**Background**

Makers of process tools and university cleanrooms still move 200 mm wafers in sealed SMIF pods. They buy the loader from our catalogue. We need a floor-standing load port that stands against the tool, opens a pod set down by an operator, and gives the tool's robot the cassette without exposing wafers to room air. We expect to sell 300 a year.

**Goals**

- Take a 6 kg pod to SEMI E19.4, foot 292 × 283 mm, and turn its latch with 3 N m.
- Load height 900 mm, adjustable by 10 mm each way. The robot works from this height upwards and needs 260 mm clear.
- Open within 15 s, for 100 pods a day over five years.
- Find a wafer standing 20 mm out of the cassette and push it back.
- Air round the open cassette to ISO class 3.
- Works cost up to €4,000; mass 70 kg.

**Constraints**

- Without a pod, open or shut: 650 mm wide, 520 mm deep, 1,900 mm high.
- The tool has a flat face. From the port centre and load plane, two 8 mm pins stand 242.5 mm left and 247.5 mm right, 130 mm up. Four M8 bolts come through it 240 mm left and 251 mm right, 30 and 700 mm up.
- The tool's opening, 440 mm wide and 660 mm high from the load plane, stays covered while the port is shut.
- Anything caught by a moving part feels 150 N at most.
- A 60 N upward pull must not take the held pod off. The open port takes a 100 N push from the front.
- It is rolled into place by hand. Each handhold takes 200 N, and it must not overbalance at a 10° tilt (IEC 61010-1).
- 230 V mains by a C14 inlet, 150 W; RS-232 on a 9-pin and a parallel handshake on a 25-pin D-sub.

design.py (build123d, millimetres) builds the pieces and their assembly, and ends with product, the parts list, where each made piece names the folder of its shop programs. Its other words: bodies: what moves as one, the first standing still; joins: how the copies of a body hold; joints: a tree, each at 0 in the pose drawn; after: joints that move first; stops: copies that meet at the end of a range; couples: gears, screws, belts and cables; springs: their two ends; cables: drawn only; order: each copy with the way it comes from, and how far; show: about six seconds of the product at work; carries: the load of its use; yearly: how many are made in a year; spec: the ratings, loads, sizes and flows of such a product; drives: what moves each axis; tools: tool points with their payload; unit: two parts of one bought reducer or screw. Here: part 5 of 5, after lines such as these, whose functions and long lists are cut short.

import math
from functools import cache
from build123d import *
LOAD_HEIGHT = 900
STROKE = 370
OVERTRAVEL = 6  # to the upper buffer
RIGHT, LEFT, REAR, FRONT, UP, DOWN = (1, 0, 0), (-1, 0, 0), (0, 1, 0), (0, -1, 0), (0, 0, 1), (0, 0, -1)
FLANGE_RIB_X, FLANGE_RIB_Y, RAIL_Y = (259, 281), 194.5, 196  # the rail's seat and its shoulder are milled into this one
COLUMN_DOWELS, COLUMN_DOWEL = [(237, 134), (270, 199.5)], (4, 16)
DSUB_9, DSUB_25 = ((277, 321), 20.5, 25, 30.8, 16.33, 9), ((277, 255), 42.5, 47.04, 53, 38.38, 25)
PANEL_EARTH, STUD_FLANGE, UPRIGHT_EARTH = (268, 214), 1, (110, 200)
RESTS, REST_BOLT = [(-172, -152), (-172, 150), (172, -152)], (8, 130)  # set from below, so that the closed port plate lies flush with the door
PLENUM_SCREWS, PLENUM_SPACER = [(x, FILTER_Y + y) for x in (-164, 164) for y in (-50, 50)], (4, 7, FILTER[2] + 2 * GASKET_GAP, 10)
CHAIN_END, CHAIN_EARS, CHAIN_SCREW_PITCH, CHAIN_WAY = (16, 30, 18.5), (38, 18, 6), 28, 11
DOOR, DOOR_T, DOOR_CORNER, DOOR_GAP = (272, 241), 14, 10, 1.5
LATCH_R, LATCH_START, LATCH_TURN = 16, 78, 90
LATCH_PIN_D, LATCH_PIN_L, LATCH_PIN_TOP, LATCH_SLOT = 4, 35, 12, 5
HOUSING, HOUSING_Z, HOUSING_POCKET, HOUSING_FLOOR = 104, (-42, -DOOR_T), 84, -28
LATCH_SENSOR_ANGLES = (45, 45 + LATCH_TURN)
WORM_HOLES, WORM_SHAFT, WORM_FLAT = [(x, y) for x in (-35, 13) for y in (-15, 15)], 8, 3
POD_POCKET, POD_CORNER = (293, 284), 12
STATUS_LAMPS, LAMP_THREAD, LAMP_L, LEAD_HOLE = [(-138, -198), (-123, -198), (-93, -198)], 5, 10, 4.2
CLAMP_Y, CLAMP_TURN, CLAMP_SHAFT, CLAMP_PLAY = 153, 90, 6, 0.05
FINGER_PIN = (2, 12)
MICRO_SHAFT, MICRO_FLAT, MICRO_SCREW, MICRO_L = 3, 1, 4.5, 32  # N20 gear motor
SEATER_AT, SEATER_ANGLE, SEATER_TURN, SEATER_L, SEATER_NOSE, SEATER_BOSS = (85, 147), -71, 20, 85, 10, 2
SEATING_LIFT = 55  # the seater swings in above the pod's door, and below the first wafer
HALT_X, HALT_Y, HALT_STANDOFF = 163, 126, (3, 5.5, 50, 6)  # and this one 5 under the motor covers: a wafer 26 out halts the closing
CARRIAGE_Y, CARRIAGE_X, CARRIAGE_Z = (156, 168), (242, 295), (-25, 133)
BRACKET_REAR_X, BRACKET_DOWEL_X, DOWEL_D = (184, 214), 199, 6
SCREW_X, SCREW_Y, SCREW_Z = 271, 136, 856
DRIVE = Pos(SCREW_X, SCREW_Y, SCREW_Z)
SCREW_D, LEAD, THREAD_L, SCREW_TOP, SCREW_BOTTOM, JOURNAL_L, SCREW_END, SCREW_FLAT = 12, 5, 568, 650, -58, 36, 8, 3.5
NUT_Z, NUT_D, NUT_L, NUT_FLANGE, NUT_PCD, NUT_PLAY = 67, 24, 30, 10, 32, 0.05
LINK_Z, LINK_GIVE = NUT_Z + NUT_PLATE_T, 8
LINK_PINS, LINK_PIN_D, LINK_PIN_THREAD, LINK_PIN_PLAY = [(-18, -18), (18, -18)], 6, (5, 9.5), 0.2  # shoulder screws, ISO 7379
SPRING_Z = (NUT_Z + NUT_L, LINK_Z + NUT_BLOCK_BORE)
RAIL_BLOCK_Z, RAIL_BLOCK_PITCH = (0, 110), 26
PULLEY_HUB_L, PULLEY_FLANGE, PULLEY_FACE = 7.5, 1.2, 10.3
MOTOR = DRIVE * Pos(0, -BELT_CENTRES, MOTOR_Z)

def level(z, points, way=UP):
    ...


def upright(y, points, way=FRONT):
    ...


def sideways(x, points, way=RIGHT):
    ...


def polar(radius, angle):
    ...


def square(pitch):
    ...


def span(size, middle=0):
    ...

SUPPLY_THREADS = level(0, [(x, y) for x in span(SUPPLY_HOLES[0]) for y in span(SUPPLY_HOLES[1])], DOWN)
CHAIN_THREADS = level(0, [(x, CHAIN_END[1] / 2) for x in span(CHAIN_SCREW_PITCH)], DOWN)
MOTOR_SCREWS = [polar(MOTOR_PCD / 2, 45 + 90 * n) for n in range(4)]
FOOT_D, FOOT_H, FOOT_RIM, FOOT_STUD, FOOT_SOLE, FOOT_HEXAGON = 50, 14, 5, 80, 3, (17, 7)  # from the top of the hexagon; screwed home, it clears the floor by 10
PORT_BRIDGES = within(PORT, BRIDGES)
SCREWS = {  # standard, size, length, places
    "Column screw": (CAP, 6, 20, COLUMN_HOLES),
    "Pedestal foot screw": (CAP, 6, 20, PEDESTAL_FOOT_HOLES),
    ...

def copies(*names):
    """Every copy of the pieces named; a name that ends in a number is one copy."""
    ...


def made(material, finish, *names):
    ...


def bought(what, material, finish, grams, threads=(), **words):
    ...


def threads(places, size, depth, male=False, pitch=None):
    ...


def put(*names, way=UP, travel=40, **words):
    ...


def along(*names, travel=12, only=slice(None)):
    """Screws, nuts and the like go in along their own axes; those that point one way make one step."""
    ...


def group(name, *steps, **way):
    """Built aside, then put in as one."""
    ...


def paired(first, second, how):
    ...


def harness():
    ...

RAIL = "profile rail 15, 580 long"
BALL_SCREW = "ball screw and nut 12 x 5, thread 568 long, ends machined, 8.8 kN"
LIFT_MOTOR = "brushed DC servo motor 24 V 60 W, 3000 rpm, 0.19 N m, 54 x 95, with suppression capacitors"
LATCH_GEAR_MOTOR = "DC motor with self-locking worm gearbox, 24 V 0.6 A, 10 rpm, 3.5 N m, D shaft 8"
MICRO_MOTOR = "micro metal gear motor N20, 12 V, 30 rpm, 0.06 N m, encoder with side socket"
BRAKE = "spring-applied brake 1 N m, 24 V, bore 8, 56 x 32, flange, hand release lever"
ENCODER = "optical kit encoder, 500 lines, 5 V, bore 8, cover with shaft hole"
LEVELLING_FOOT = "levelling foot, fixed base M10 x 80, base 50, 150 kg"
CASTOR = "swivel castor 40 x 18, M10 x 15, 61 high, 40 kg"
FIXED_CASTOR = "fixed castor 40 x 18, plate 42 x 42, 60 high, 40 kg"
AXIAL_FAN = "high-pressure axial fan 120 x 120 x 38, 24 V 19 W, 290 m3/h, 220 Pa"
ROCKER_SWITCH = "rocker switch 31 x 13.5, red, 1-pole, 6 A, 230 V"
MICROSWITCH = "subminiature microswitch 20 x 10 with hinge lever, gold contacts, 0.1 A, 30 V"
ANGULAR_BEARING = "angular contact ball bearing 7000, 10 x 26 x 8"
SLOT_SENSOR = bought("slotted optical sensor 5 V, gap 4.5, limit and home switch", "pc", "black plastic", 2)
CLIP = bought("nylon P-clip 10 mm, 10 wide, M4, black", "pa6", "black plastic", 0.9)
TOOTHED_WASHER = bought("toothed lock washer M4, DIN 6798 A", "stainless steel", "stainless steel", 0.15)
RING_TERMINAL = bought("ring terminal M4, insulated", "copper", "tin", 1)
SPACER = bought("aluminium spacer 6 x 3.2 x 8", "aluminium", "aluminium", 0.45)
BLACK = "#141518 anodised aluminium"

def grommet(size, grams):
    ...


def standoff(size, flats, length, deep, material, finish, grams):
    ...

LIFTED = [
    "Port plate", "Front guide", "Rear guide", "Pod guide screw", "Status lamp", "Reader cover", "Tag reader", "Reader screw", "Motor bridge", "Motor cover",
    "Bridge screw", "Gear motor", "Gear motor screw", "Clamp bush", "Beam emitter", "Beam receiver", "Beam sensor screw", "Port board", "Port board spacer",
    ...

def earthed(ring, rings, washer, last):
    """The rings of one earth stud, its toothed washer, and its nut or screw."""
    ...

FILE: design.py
def motor_on_bridge(n, driven, set_screw):
    """A gear motor on its bridge; what it drives goes on its shaft, and the set screw on the flat."""
    return [*put(f"Motor bridge-{n}"), *put(f"Gear motor-{n}", f"Gear motor shaft-{n}", way=DOWN, travel=15), *along("Gear motor screw", only=slice(2 * n - 2, 2 * n)),
            *put(driven, travel=10), *set_screw]


product = {
    "name": "SMIF wafer pod load port",
    "yearly": 300,
    "pieces": {
        **made("aluminium A356", "#17181b paint", "Base"),
        **made("aluminium 6063-T6", "aluminium", "Drive upright"),
        **made("aluminium 6063-T6", BLACK, "Guide upright", "Header bar", "Right post", "Left post", "Sill", "Right stile", "Left stile"),
        **made("aluminium 6061-T6", BLACK, "Port plate", "Port door", "Latch housing", "Motor bridge", "Clamp finger", "Control housing", "Top bar", "Carriage plate",
               "Lift bracket", "Gusset", "Guide bracket"),
        **made("aluminium 6061-T6", "aluminium", "Pedestal post", "Nut block", "Nut plate", "Lower bearing block", "Upper bearing block",
               "Right handle plate", "Left handle plate"),
        **made("aluminium 5052-H32", BLACK, "Rear plate", "Deck", "Pedestal front", "Service panel", "Pedestal side", "Chain side", "Right wall", "Left wall", "Strip clip"),
        **made("aluminium 5052-H32", "#1d1f2b anodised aluminium", "Mounting frame"),
        **made("aluminium 5052-H32", "aluminium", "Tray", "Supply plate", "Plenum", "Plenum rim", "Motor mount"),
        **made("aluminium 5052-H32", "aluminium", "Drive cover", "Side cover", "Guide cover"),  # brushed, and passivated so that they still conduct
        **made("spring steel", "zinc steel", "Link spring"),
        **made("stainless steel 304", "stainless steel", "Connector panel", "Front panel", "Window retainer", "Flag",
               "Bearing retainer", "Encoder plate", "Foot sleeve"),
        **made("stainless steel 304", "chrome", "Handle"),  # polished, not plated
        **made("stainless steel 303", "stainless steel", "Ferrule", "Door standoff", "Registration pin", "Latch hub", "Clamp shaft", "Bearing spacer"),
        **made("acetal (POM)", "#1a1b1e plastic", "Drive cap", "Guide cap", "Front guide", "Rear guide", "Follower", "Motor cover"),
        **made("PC", "#2c2e34 plastic", "Reader cover"),  # dark, but open to infrared
        **made("acetal (POM)", "#d8cdb0 plastic", "Seater arm"),  # PEEK
        **made("PC", "clear", "Upper shield", "Inner shield"),
        **made("PC", "#b4b8be plastic", "Shield strip"),
        **made("PC", "#08090c plastic", "Window"),  # smoked
        **made("FR4", "green", "Main board", "Port board", "Latch board", "Button board"),
        **{name: {"bought": f"{standard} M{size}x{length}", "finish": "stainless steel"} for name, (standard, size, length, _) in SCREWS.items()},
        **{name: {"bought": "ISO10511 M4"} for name in ("Fan nut", "Window nut", "Wall clip nut")},
        "Strip nut": {"bought": "ISO10511 M3"},
        **{name: {"bought": "ISO4032 M3"} for name in ("Panel nut", "Link set nut")},
        "Earth nut": {"bought": "ISO4032 M4"},
        "Foot nut": {"bought": "ISO4035 M10"},
        "Lock nut": {"bought": "ISO4035 M10x1"},
        "Mount washer": {"bought": "ISO7089 M5"},
        "Follower washer": {"bought": "ISO7089 M4"},
        "Window washer": bought("large or penny washer ISO7093 M4, 12 x 1, zinc steel", "zinc steel", "zinc steel", 0.8),
        "Door washer": bought("heavy washer DIN 7349 M6, 17 x 3", "zinc steel", "zinc steel", 4.6),
        "Rest bolt": {"bought": f"ISO4017 M{REST_BOLT[0]}x{REST_BOLT[1]}", "finish": "stainless steel"},
        "Rest nut": {"bought": f"ISO4032 M{REST_BOLT[0]}"},
        "Link pin": bought("shoulder screw 6 x 20, M5, ISO 7379, 12.9", "alloy steel 12.9", "blackened steel", 8.2, threads([Pos()], *LINK_PIN_THREAD, True)),
        "Link switch": bought(MICROSWITCH, "pbt", "black plastic", 1.6),
        "Link switch lever": bought(MICROSWITCH, "stainless steel 301", "stainless steel", 0.15),
        "Link clip": bought("nylon P-clip 3 mm, 10 wide, M4, black", "pa6", "black plastic", 0.4),
        "Halt beam standoff": bought("hexagon standoff M3 x 50, male-female, stud 6, nickel-plated brass", "brass", "nickel", 11.1,
                                     threads([Pos()], 3, HALT_STANDOFF[3], True) + threads([Pos(0, 0, HALT_STANDOFF[2])], 3, HALT_STANDOFF[3])),
        "Motor boot": bought("rubber end cap for motor can 31.5, 32 long, with lead hole", "rubber", "black rubber", 7),
        "Header pad": bought("self-adhesive rubber strip 6 x 3, 60 long", "rubber", "#2a2c30 rubber", 1.3),
        "Column dowel": {"bought": f"ISO2338 {COLUMN_DOWEL[0]}x{COLUMN_DOWEL[1]}"},
        "Latch pin": bought(f"hardened dowel pin {LATCH_PIN_D} m6 x {LATCH_PIN_L}, martensitic stainless, ISO 8734", "stainless steel 420, hardened", "ground steel", 3.4),
        "Finger pin": bought(f"slotted spring pin ISO 8752 {FINGER_PIN[0]} x {FINGER_PIN[1]}", "stainless spring steel", "stainless steel", 0.18),
        "Carriage dowel": {"bought": f"ISO2338 {DOWEL_D}x20"},
        "Hub bearing inner": {"bought": "BEARING 6803"},
        "Hub bearing outer": {"bought": "BEARING 6803"},
        "Floating bearing inner": {"bought": "BEARING 608"},
        "Floating bearing outer": {"bought": "BEARING 608"},
        "Fixed bearing inner": bought(ANGULAR_BEARING, "bearing steel", "steel", 6),
        "Fixed bearing outer": bought(ANGULAR_BEARING, "bearing steel", "steel", 13),
        "Levelling foot": bought(LEVELLING_FOOT, "zinc steel", "zinc steel", 48, threads([Pos(0, 0, FOOT_STUD)], 10, FOOT_STUD, True)),
        "Levelling foot base": bought(LEVELLING_FOOT, "pa6", "black plastic", 9.7),
        "Castor": bought(CASTOR, "zinc steel", "zinc steel", 90, threads([Pos(0, 0, 15)], 10, 15, True)),
        "Castor wheel": bought(CASTOR, "polyurethane", "grey plastic", 22),
        "Fixed castor": bought(FIXED_CASTOR, "zinc steel", "zinc steel", 57),
        "Fixed castor wheel": bought(FIXED_CASTOR, "polyurethane", "grey plastic", 22),
        "Chain end": bought("end bracket with strain relief and two M4 inserts, for energy chain 10 x 10, R 48", "pa6", "black plastic", 9,
                            threads(CHAIN_THREADS, 4, CHAIN_EARS[2])),
        "Safety edge": bought("safety edge 14 x 14, normally closed, 24 V, self-adhesive hollow profile with two corners, 6 overtravel", "rubber", "black rubber", 170),
        "Serial socket": bought("D-sub socket, 9 pins, threaded inserts", "steel", "#3a3c40 plastic", 8, threads(upright(0, [(0, z) for z in span(DSUB_9[2])]), 3, 5)),
        "Handshake socket": bought("D-sub socket, 25 pins, threaded inserts", "steel", "#3a3c40 plastic", 14, threads(upright(0, [(0, z) for z in span(DSUB_25[2])]), 3, 5)),
        "Jack screw": bought("D-sub jack screw M3", "brass", "nickel", 0.8, threads([Pos()], 3, 5.5, True)),
        "Mains inlet": bought("IEC appliance inlet C14, 10 A, with fuse T 4 A, snap-in, 1.5 mm panel", "pa6", "black plastic", 35),
        "Earth stud": bought("weld stud M4 x 10, ISO 13918 PT, stainless A2", "stainless steel 304", "stainless steel", 1, threads([Pos(0, 0, 10)], 4, 10 - STUD_FLANGE, True)),
        "Grommet": grommet("20 x 14, 6 mm panel", 3),
        "Chain grommet": grommet("20 x 14, 1.5 mm panel", 2),
        "Base grommet": grommet("36 x 30, 8 mm panel", 6),
        "Foot grommet": grommet("36 x 30, 9 mm panel", 6),
        "Post grommet": grommet("sleeve 12 x 9, 30 long", 3),
        "Power supply": bought("enclosed power supply 24 V 150 W, 6.5 A, 159 x 97 x 30", "aluminium", "aluminium", 480, threads(SUPPLY_THREADS, 3, 2.5)),
        "Cover nut": {"bought": "CLINCH M4"},
        "Supply plate nut": {"bought": "CLINCH M4"},
        "Main board standoff": {"bought": "STANDOFF M3x10"},
        "Earth washer": TOOTHED_WASHER,
        "Plate earth washer": TOOTHED_WASHER,
        **{name: TOOTHED_WASHER for name in ("Pedestal washer", "Rear plate washer", "Wall washer")},  # they bite through the anodising, and earth each sheet
        "Port board spacer": SPACER,
        "Latch board spacer": SPACER,
        "Plenum spacer": standoff(*PLENUM_SPACER, "brass", "nickel", 27),
        "Earth terminal": RING_TERMINAL,
        "Plate earth terminal": RING_TERMINAL,
        "Filter": bought("ULPA filter panel 305 x 203 x 70, U15, pack 50 deep", "aluminium", "white plastic", 740),
        "Filter gasket": bought("self-adhesive closed-cell foam gasket, 10 x 7", "foam", "dark grey rubber", 6),  # drawn free; squeezed to 5
        "Fan": bought(AXIAL_FAN, "pbt", "black plastic", 180),
        "Fan rotor": bought(AXIAL_FAN, "pbt", "dark grey plastic", 124),
        "Pod switch": bought("plunger sensor M8, pod present, 5 V", "stainless steel", "stainless steel", 9, threads([Pos()], 8, DOOR_T, True)),
        "Latch motor": bought(LATCH_GEAR_MOTOR, "zinc alloy", "zinc alloy", 390, threads(level(0, WORM_HOLES), 4, 6)),
        "Latch motor shaft": bought(LATCH_GEAR_MOTOR, "steel", "steel", 17),
        "Latch sensor": SLOT_SENSOR,
        "Lift sensor": SLOT_SENSOR,
        "Status lamp": bought("panel signal lamp M5, green LED", "pc", "#9aa08a plastic", 0.4, threads([Pos()], LAMP_THREAD, LAMP_L, True)),
        "Tag reader": bought("infrared transceiver module 5 V", "pc", "#30080c plastic", 3),
        "Gear motor": bought(MICRO_MOTOR, "steel", "zinc steel", 10, threads(level(0, [(-MICRO_SCREW, 0), (MICRO_SCREW, 0)]), 1.6, 2)),
        "Gear motor shaft": bought(MICRO_MOTOR, "steel", "steel", 0.75),
        "Clamp bush": bought("dry-running polymer bush with flange, bore 6, outside 8, 10 long", "filled pa6 with solid lubricant", "dark grey plastic", 0.4),
        "Beam emitter": bought("through-beam laser sensor 5 V, emitter", "pbt", "black plastic", 4),
        "Beam receiver": bought("through-beam laser sensor 5 V, receiver", "pbt", "black plastic", 4),
        "Push button": bought("tact switch 12 x 12 with round cap 13", "pa6", "#c0282a plastic", 2),
        "Button lamp": bought("LED 3 mm on a spacer, 10 mA", "pc", "#b9bdc2 plastic", 0.3),
        "Power switch": bought(ROCKER_SWITCH, "pa6", "black plastic", 5),
        "Power rocker": bought(ROCKER_SWITCH, "pc", "#b0202a plastic", 1),
        "Rail": bought(RAIL, "bearing steel", "ground steel", 840),
        "Rail block": bought("profile rail carriage 15, standard, 11.4 kN", "bearing steel", "ground steel", 180,
                             threads(upright(CARRIAGE_Y[1] - RAIL_Y, square(RAIL_BLOCK_PITCH)), 4, 5)),
        "Ball screw": bought(BALL_SCREW, "bearing steel", "bright steel", 530, threads([Pos(0, 0, THREAD_L)], SCREW_D, THREAD_L, True, LEAD)
                             + threads([Pos(0, 0, 16 - JOURNAL_L)], 10, 16, True, 1)),
        "Ball nut": bought(BALL_SCREW, "bearing steel", "grey steel", 137, threads([Pos(0, 0, NUT_L)], SCREW_D, NUT_L + NUT_FLANGE, pitch=LEAD)),
        "Buffer": bought("urethane buffer 12 x 15, stud M4", "rubber", "#c98a2b rubber", 3, threads([Pos()], 4, 7, True)),
        "Brake": bought(BRAKE, "mild steel S235", "zinc steel", 360),
        "Brake rotor": bought(BRAKE, "steel", "black steel", 25),
        "Encoder": bought(ENCODER, "pbt", "black plastic", 14),
        "Encoder disc": bought(ENCODER, "aluminium", "aluminium", 4),
        "Screw pulley": bought("timing pulley HTD 3M, 40 teeth, 9 mm belt, bore 8", "aluminium 6061", "aluminium", 48,
                               threads(sideways(14, [(0, PULLEY_HUB_L / 2)]), 4, 10)),
        "Motor pulley": bought("timing pulley HTD 3M, 20 teeth, 9 mm belt, bore 8", "aluminium 6061", "aluminium", 11,
                               threads(sideways(8.5, [(0, PULLEY_HUB_L / 2)]), 4, 4.5)),
        "Belt": bought("timing belt HTD 3M, 3 mm pitch, 9 wide, endless, 210 long, 70 teeth", "rubber", "black rubber", 4, flexible=True),
        "Lift motor": bought(LIFT_MOTOR, "steel", "black paint", 1100, threads(level(0, MOTOR_SCREWS, DOWN), 4, 8)),
        "Lift motor shaft": bought(LIFT_MOTOR, "steel", "steel", 18),
        "Column clip": CLIP,
        "Plate clip": CLIP,
        "Wall clip": CLIP,
    },
    "bodies": {
        "frame": ["Base-1"],
        "nut": copies("Ball nut", "Ball nut screw", "Nut plate", "Link set screw", "Link set nut", "Link spring"),
        "lift": copies(*LIFTED),
        "screw": copies("Ball screw", "Fixed bearing inner", "Floating bearing inner", "Bearing spacer", "Lock nut", "Screw pulley", "Screw pulley set screw", "Brake rotor",
                        "Encoder disc"),
        "lift rotor": copies("Lift motor shaft", "Motor pulley", "Motor pulley set screw"),
        "latch": copies("Latch hub", "Latch pin", "Hub bearing inner", "Latch motor shaft"),
        "rear clamp": ["Clamp shaft-1", "Clamp finger-1", "Gear motor shaft-1", "Shaft set screw-1", "Finger pin-1"],
        "front clamp": ["Clamp shaft-2", "Clamp finger-2", "Gear motor shaft-2", "Shaft set screw-2", "Finger pin-2"],
        "seater": ["Seater arm-1", "Gear motor shaft-3", "Seater set screw-1"],
    },
    # Set screws, studs, and the screws of the lift drive, the pod guides and the posts go in with thread locker, which no join names
    "joins": [
        *paired("Registration pin", "Port door", "press"), *paired("Latch pin", "Latch hub", "press"), *paired("Hub bearing inner", "Latch hub", "press"),
        *paired("Hub bearing outer", "Latch housing", "glue"), *paired("Floating bearing inner", "Ball screw", "press"), *paired("Clamp bush", "Port plate", "press"),
        *paired("Carriage dowel", "Carriage plate", "press"), *paired("Cover nut", "Drive cover", "press"), *paired("Main board standoff", "Tray", "press"),
        *paired("Brake rotor", "Ball screw", "press"), *paired("Tag reader", "Reader cover", "glue"),
        *paired("Push button", "Button board", "solder"), *paired("Button lamp", "Button board", "solder"), *paired("Power switch", "Control housing", "snap"),
        *paired("Mains inlet", "Connector panel", "snap"), *paired("Grommet", "Deck", "snap"), *paired("Base grommet", "Base", "snap"),
        *paired("Foot grommet", "Base", "snap"), *paired("Post grommet", "Right post", "snap"),
        *paired("Finger pin", "Clamp shaft", "press"), *paired("Finger pin", "Clamp finger", "press"), *paired("Filter gasket", "Filter", "glue"),
        *paired("Column dowel", "Base", "press"), *paired("Chain grommet", "Chain side", "snap"), *paired("Supply plate nut", "Tray", "press"),
        *paired("Motor boot", "Latch motor", "press"), *paired("Header pad", "Header bar", "glue"),
        *paired("Right handle plate", "Drive cover", "glue"), *paired("Left handle plate", "Guide cover", "glue"),  # until the handle's screws clamp them
        *[["Safety edge-1", name, "glue"] for name in copies("Sill", "Right wall", "Left wall")],
        *paired("Plenum", "Plenum rim", "weld"),  # TIG, all round
        *paired("Earth stud", "Connector panel", "weld"),  # by capacitor discharge
    ],
    "joints": [
        {"name": "lift", "type": "slide", "on": "frame", "moves": "nut", "at": (SCREW_X, SCREW_Y, SCREW_Z + NUT_Z), "axis": UP, "range": (0, STROKE + OVERTRAVEL)},
        {"name": "link", "type": "slide", "on": "nut", "moves": "lift", "at": (SCREW_X, RAIL_Y - 10, LOAD_HEIGHT + sum(RAIL_BLOCK_Z) / 2), "axis": UP,
         "range": (0, LINK_GIVE)},
        {"name": "screw", "type": "hinge", "on": "frame", "moves": "screw", "at": tuple(DRIVE.position), "axis": UP},
        {"name": "lift rotor", "type": "hinge", "on": "frame", "moves": "lift rotor", "at": tuple(MOTOR.position), "axis": UP},
        {"name": "latch", "type": "hinge", "on": "frame", "moves": "latch", "at": (0, 0, LOAD_HEIGHT + HOUSING_FLOOR), "axis": UP, "range": (0, LATCH_TURN)},
        *[{"name": name, "type": "hinge", "on": "lift", "moves": name, "at": tuple(bridge.position), "axis": UP, "range": (0, CLAMP_TURN)}
          for name, bridge in zip(("rear clamp", "front clamp"), PORT_BRIDGES)],
        {"name": "seater", "type": "hinge", "on": "lift", "moves": "seater", "at": tuple(PORT_BRIDGES[2].position), "axis": UP, "range": (0, SEATER_TURN),
         "after": {"lift": SEATING_LIFT}},
    ],
    # The latch pins meet the ends of their slots 2 degrees past each sensor. To find home, each clamp turns back against the wall of its recess,
    # and the seater against the rear clamp's bridge. The lower buffer stops the carriage while the port is off.
    "stops": [{"joint": "lift", "at": 0, "between": ["Port plate-1", "Rest bolt-1"]},
              {"joint": "lift", "at": STROKE + OVERTRAVEL, "between": ["Carriage plate-1", "Buffer-2"]},
              {"joint": "link", "at": 0, "between": ["Nut block-1", "Nut plate-1"]},
              {"joint": "link", "at": LINK_GIVE, "between": ["Link pin-1", "Nut plate-1"]}],
    "springs": [{"copy": "Link spring-1", "from": ["nut", (SCREW_X, SCREW_Y, SCREW_Z + SPRING_Z[0])], "to": ["lift", (SCREW_X, SCREW_Y, SCREW_Z + SPRING_Z[1])]}],
    "couples": [
        {"follows": "screw", "drive": "lift", "ratio": -360 / LEAD, "between": ["Ball screw-1", "Ball nut-1"], "unit": True},
        {"follows": "lift rotor", "drive": "screw", "between": ["Motor pulley-1", "Screw pulley-1"], "belt": "Belt-1"},  # 2 : 1 by the teeth
    ],
    "drives": [
        # 0.19 N m through 2 : 1 and a lead of 5 mm, at 87 % in all: 132 N an ampere, and a resistor fixes the bridge's limit at 2.4 A, 317 N.
        # Rising, the controller keeps a second limit within that one, 0.5 A (65 N) over what the load took at the start. Closing, the sprung link limits the force:
        # 54 N to part it, 70 N where the screw has stopped, and 130 N with the full payload. The port lands with 0.3 of give, short of the link switch.
        # Safety edge and link switch each drop the stop relay, which stays off; with both coils clamped at 30 V the brake holds within 2.5 mm.
        # To back off, the controller bridges the two, and the encoder's first downward count opens that bridge again.
        {"joint": "lift", "by": ["Lift motor-1", "Lift motor shaft-1"], "rated": 317, "peak": 317, "speed": 50, "brake": True},
        {"joint": "latch", "by": ["Latch motor-1", "Latch motor shaft-1"], "rated": 3.5, "peak": 5, "speed": 48},
        *[{"joint": name, "by": [f"Gear motor-{n}", f"Gear motor shaft-{n}"], "rated": 0.06, "peak": 0.15, "speed": speed}
          for n, name, speed in ((1, "rear clamp", 150), (2, "front clamp", 150), (3, "seater", 15))],
    ],
    "tools": [{"on": "Port plate-1", "at": (0, -POD_POCKET[1] / 2 + 5, LOAD_HEIGHT), "payload_kg": 6}],
    "carries": [{"on": ["Port door-1"], "newtons": 60}],
    # Mains, 100 to 240 V, 3 A at most, in double-insulated leads: fused inlet, supply. None of it leaves the frame.
    #   Earth, by studs that hold nothing else: inlet, connector panel, drive upright, tray, supply; from the tray through the energy chain to the port plate.
    # 24 V, 6.5 A from the supply to the main board, whose power relay the rocker holds (17 mA): the fan (0.8 A, fuse 1.5 A) on its MOSFET, the 5 V converter,
    #   the port board (0.25 A, fuse 0.5 A).
    # 24 V behind the stop relay, whose coil lies in series with the tool's emergency circuit (handshake socket), the safety edge and the link switch (port board):
    #   by one contact the bridges of the lift motor (2.4 A peak) and the latch motor (1.25 A peak) and the port board's 12 V converter (0.55 A, fuse 1 A);
    #   by the other the brake alone (0.4 A, fuse 1 A), so that a falling lift cannot feed it.
    #   The port board opens this loop for 0.2 ms before each closing, and the main board must see that: so a short in the chain or the bridge is found.
    # 5 V, 1 A on the main board: controller, RS-232 driver, lift encoder, three lift sensors, and by the latch board two latch sensors and the pod switch.
    # 12 V, 1 A on the port board: the bridges of the two clamp motors and the seater motor (0.2 A at stall each).
    # 5 V, 1 A on the port board: controller, the gear motors' encoders, the three beams, tag reader, status lamps, and the button board.
    # Leads that run side by side are tied every 100 mm; ties and plugs are left out, and so is the laying of the cables from the order
    "cables": harness(),
    "order": [
        *put("Base"),

        *put("Castor", "Castor wheel", way=DOWN, travel=20), *put("Fixed castor", "Fixed castor wheel", way=DOWN), *along("Castor screw"),
        *put("Base grommet", "Foot grommet", "Column dowel"),
        *group("drive column",
               put("Drive upright"), put("Rail", way=FRONT, travel=20), along("Rail screw"), put("Rail block-1", way=DOWN, travel=90), put("Rail block-2", travel=470),
               group("carriage", put("Carriage plate"), along("Link clip", "Link clip screw"), way=RIGHT, travel=140),
               put("Carriage dowel", way=FRONT, travel=15), along("Rail block screw"),
               put("Column clip", way=RIGHT), along("Column clip screw"), earthed("Earth terminal", (3, 4), 2, along("Upright earth screw")),
               group("screw unit",
                     put("Ball screw", "Ball nut"),
                     group("nut seat", put("Nut plate"), along("Link set screw", "Link set nut"), travel=600), along("Ball nut screw"),
                     put("Link spring", travel=560),
                     group("nut carrier", put("Nut block"), put("Flag", way=FRONT), along("Flag screw"), put("Link switch", "Link switch lever", way=RIGHT),
                           along("Link switch screw"), travel=580),
                     along("Link pin", travel=32),  # with the block clamped down on the spring
                     group("fixed support", put("Lower bearing block"), *[put(f"Fixed bearing inner-{n}", f"Fixed bearing outer-{n}", travel=20) for n in (1, 2)],
                           put("Bearing retainer"), along("Retainer screw"), put("Buffer-1"), way=DOWN, travel=80),
                     put("Bearing spacer", way=DOWN, travel=45), put("Lock nut-1", way=DOWN), put("Lock nut-2", way=DOWN),
                     put("Screw pulley", way=DOWN), along("Screw pulley set screw"),
                     put("Floating bearing inner", "Floating bearing outer", travel=90),
                     group("floating support", put("Upper bearing block"), put("Buffer-2", way=DOWN), travel=105),
                     put("Brake", "Brake rotor", travel=72), put("Encoder plate"), along("Brake screw"), put("Encoder", "Encoder disc"), along("Encoder screw"),
                     path=[(0, -3, 0), (80, 0, 0)]),
               along("Bearing block screw", "Nut block screw"), put("Lift sensor", path=[(0, -15, 0), (70, 0, 0)]), along("Lift sensor screw"),
               group("motor unit", put("Motor mount"), put("Lift motor", "Lift motor shaft"), along("Motor screw"), put("Motor pulley", way=DOWN),
                     along("Motor pulley set screw"), way=RIGHT, travel=70),
               put("Belt", in_place="threaded"),  # endless: slipped over both pulleys while the mount is loose
               along("Mount washer", "Mount screw")),
        *put("Guide upright"), *along("Column screw"),
        *group("right cover", put("Drive cover"), along("Cover nut"), put("Right handle plate", way=REAR),
               group("sockets", put("Connector panel"), put("Earth stud", way=REAR), earthed("Earth terminal", (1, 2), 1, put("Earth nut-1", way=REAR)),
                     put("Serial socket", "Handshake socket", way=REAR), along("Jack screw"), put("Mains inlet", way=FRONT), way=FRONT),
               along("Panel screw", "Panel nut"), way=FRONT, travel=190),
        *along("Inner cover screw"), *along("Ferrule", only=slice(2)), *put("Handle-1", way=FRONT),
        *put("Right handle screw", path=[(0, 34, 0), (8, 0, 0), (0, 40, 0), (80, 0, 0)]),  # through the column's open side
        *put("Pedestal post"), *along("Pedestal foot screw"),
        *[step for n in range(1, 5) for step in group(f"foot {n}", put(f"Levelling foot-{n}", f"Levelling foot base-{n}"), put(f"Foot nut-{n}", travel=80),
                                                        put(f"Foot sleeve-{n}", travel=75), way=DOWN, travel=40)],
        *group("electrics", put("Tray"), put("Main board standoff", way=REAR), along("Supply plate nut"),
               group("supply", put("Supply plate"), put("Power supply", way=FRONT), along("Supply screw"), way=FRONT), put("Main board", way=FRONT),
               along("Supply plate screw", "Main board screw", "Earth screw"), earthed("Earth terminal", (5, 6), 3, put("Earth nut-2", way=FRONT)),
               earthed("Earth terminal", (7,), 4, put("Earth nut-3", way=FRONT)), way=FRONT, travel=100),
        *put("Tray screw", path=[(0, -30, 0), (0, 0, 700)]), *group("deck", put("Deck"), put("Plenum spacer", way=DOWN), along("Spacer screw"), put("Grommet"), travel=80),
        *along("Deck screw"), *put("Pedestal side", way=FRONT, travel=400),
        *group("right side", put("Chain side"), put("Chain grommet", way=RIGHT), path=[(3, 0, 0), (0, -400, 0)]),
        *put("Pedestal front", "Service panel", way=FRONT), *along("Pedestal washer", travel=6), *along("Pedestal screw"),
        *group("port",
               put("Port plate"), put("Clamp bush", way=DOWN),
               *[group(f"clamp {n}", motor_on_bridge(n, f"Clamp shaft-{n}", along("Shaft set screw", only=slice(n - 1, n))), way=DOWN) for n in (1, 2)],
               group("seater unit", motor_on_bridge(3, "Seater arm", along("Seater set screw")), way=DOWN),
               put("Motor cover", way=DOWN), along("Bridge screw"), put("Clamp finger"), along("Finger pin", travel=15),
               group("front guide", put("Front guide"), put("Status lamp"), group("reader", put("Reader cover"), put("Tag reader", way=DOWN)), along("Reader screw")),
               put("Rear guide"), along("Pod guide screw"), along("Halt beam standoff"), put("Beam emitter", "Beam receiver", way=DOWN),
               along("Beam sensor screw", "Halt sensor screw", "Plate earth screw"),
               *[put(name, way=DOWN, travel=12) for name in ("Plate earth washer", "Plate earth terminal", "Earth washer-5", "Earth nut-4")],
               along("Plate clip", "Plate clip screw"),
               group("bracket", put("Lift bracket"), put("Gusset"), along("Gusset foot screw")), along("Bracket screw"),
               group("cabinet front",
                     put("Left post"), put("Sill", way=RIGHT),
                     group("window", put("Front panel"), put("Window", way=REAR), put("Window retainer", way=REAR),
                           along("Window screw", "Window washer", "Window nut"), way=RIGHT, travel=420),
                     put("Right post", way=RIGHT), along("Sill screw"), put("Post grommet", way=FRONT),
                     group("controls", put("Control housing"), put("Power switch", "Power rocker", way=FRONT),
                           group("buttons", put("Button board"), put("Push button", "Button lamp", way=FRONT), way=REAR), along("Button board screw"), way=FRONT),
                     along("Control housing screw"), way=DOWN),
               along("Post screw"),
               group("clipped wall", put("Right wall"), along("Wall clip", "Wall clip screw", "Wall clip nut"), put("Chain end-2", way=LEFT),
                     along("Chain screw", only=slice(2, 4)), way=RIGHT),
               put("Left wall", way=LEFT), along("Wall washer", "Wall screw", "Port board spacer"), put("Port board", path=[(0, 0, -90), (-90, 0, 0), (0, 340, 0)]),
               along("Port board screw"), put("Safety edge", way=DOWN), way=FRONT, travel=430),
        *put("Chain end-1", path=[(0, -40, 0), (0, 0, 25), (0, -56, 0), (0, 0, 70), (-100, 0, 0), (0, 0, 150)]), *put("Chain screw-1", "Chain screw-2", path=[(-40, 0, 0), (0, 160, 0)]),
        *[step for n in (1, 2, 3) for step in group(f"rest {n}", put(f"Rest bolt-{n}"), put(f"Rest nut-{n}", travel=125), path=[(0, 0, -200), (0, 420, 0)])],
        *along("Bracket rear screw", "Gusset rear screw"),
        *group("guide shoe", put("Guide bracket"), put("Follower"), way=RIGHT, travel=22), *along("Follower washer", "Follower screw"),
        *group("door",
               put("Port door"), put("Registration pin"), put("Pod switch", way=DOWN), along("Standoff stud"), put("Door standoff", way=DOWN),
               group("latch unit", put("Latch housing"), put("Latch motor", "Latch motor shaft", way=DOWN), along("Latch motor screw"), put("Motor boot", way=LEFT),
                     group("hub", put("Latch hub"), put("Latch pin"), *[put(f"Hub bearing inner-{n}", f"Hub bearing outer-{n}", way=DOWN) for n in (2, 1)]),
                     *[put(f"Latch sensor-{n + 1}", path=[(*polar(6.5, angle), 0), (0, 0, 20)]) for n, angle in enumerate(LATCH_SENSOR_ANGLES)],
                     along("Latch sensor screw"), way=DOWN),
               along("Housing screw", "Latch board spacer"), put("Latch board", way=DOWN), along("Latch board screw"), travel=170),
        *along("Door washer", "Standoff screw"),  # through the open rear, with the port closed and shims round the door; then the rests and the flag are set
        *group("filter", put("Filter"), put("Filter gasket-1"), put("Filter gasket-2", way=DOWN), path=[(0, 0, -90), (0, 420, 0)]),
        *group("blower", put("Plenum"), put("Plenum rim"), put("Fan", "Fan rotor", way=DOWN), along("Fan screw", "Fan nut"), path=[(0, 0, -10), (0, 420, 0)]),
        *put("Plenum screw", path=[(0, 0, -90), (0, 420, 0)]),
        *put("Right stile", "Left stile", way=REAR, travel=30), *along("Stile screw"), *put("Stile foot screw", path=[(0, 0, -27), (0, 40, 0)]),
        *group("inner pane", put("Inner shield"), put("Shield strip", way=FRONT), along("Strip clip", "Strip screw", "Strip nut"), travel=460),
        *put("Top bar"), *along("Top bar screw"),
        *group("header", put("Mounting frame"), put("Upper shield", way=FRONT), along("Shield screw"), put("Header bar", way=FRONT), along("Header bar screw"),
               put("Header pad", way=FRONT), way=REAR),
        *put("Rear plate", way=REAR), *along("Frame screw", "Rear plate washer", "Rear plate screw"),
        *group("left cover", put("Guide cover"), put("Left handle plate", way=REAR), way=FRONT, travel=190),
        *along("Ferrule", only=slice(2, 4)), *put("Handle-2", way=FRONT), *put("Left handle screw", path=[(0, 42, 0), (60, 0, 0)]),
        *put("Side cover", way=RIGHT), *along("Cover screw"), *put("Drive cap", "Guide cap"), *along("Cap screw"),
    ],
    "show": [
        {"move": {"rear clamp": CLAMP_TURN, "front clamp": CLAMP_TURN}, "seconds": 0.5},
        {"move": {"latch": LATCH_TURN}, "seconds": 0.7},
        {"move": {"lift": SEATING_LIFT}, "seconds": 0.4},
        {"move": {"seater": SEATER_TURN}, "seconds": 0.4},
        {"move": {"seater": 0}, "seconds": 0.4},
        {"move": {"lift": STROKE}, "seconds": 1.8},
        {"move": {"lift": 0}, "seconds": 1.8},
        {"move": {"latch": 0}, "seconds": 0.6},
        {"move": {"rear clamp": 0, "front clamp": 0}, "seconds": 0.4},
    ],
    "spec": {"grams": 70000,
             "volts": 230, "watts": 150,
             "work": [{"drive": "lift", "by": "motor", "out": "lift", "travel": STROKE, "newtons": 60, "rated": 317}],
             "loads": [{"on": "Port plate-1", "newtons": 60, "way": DOWN}]},
}
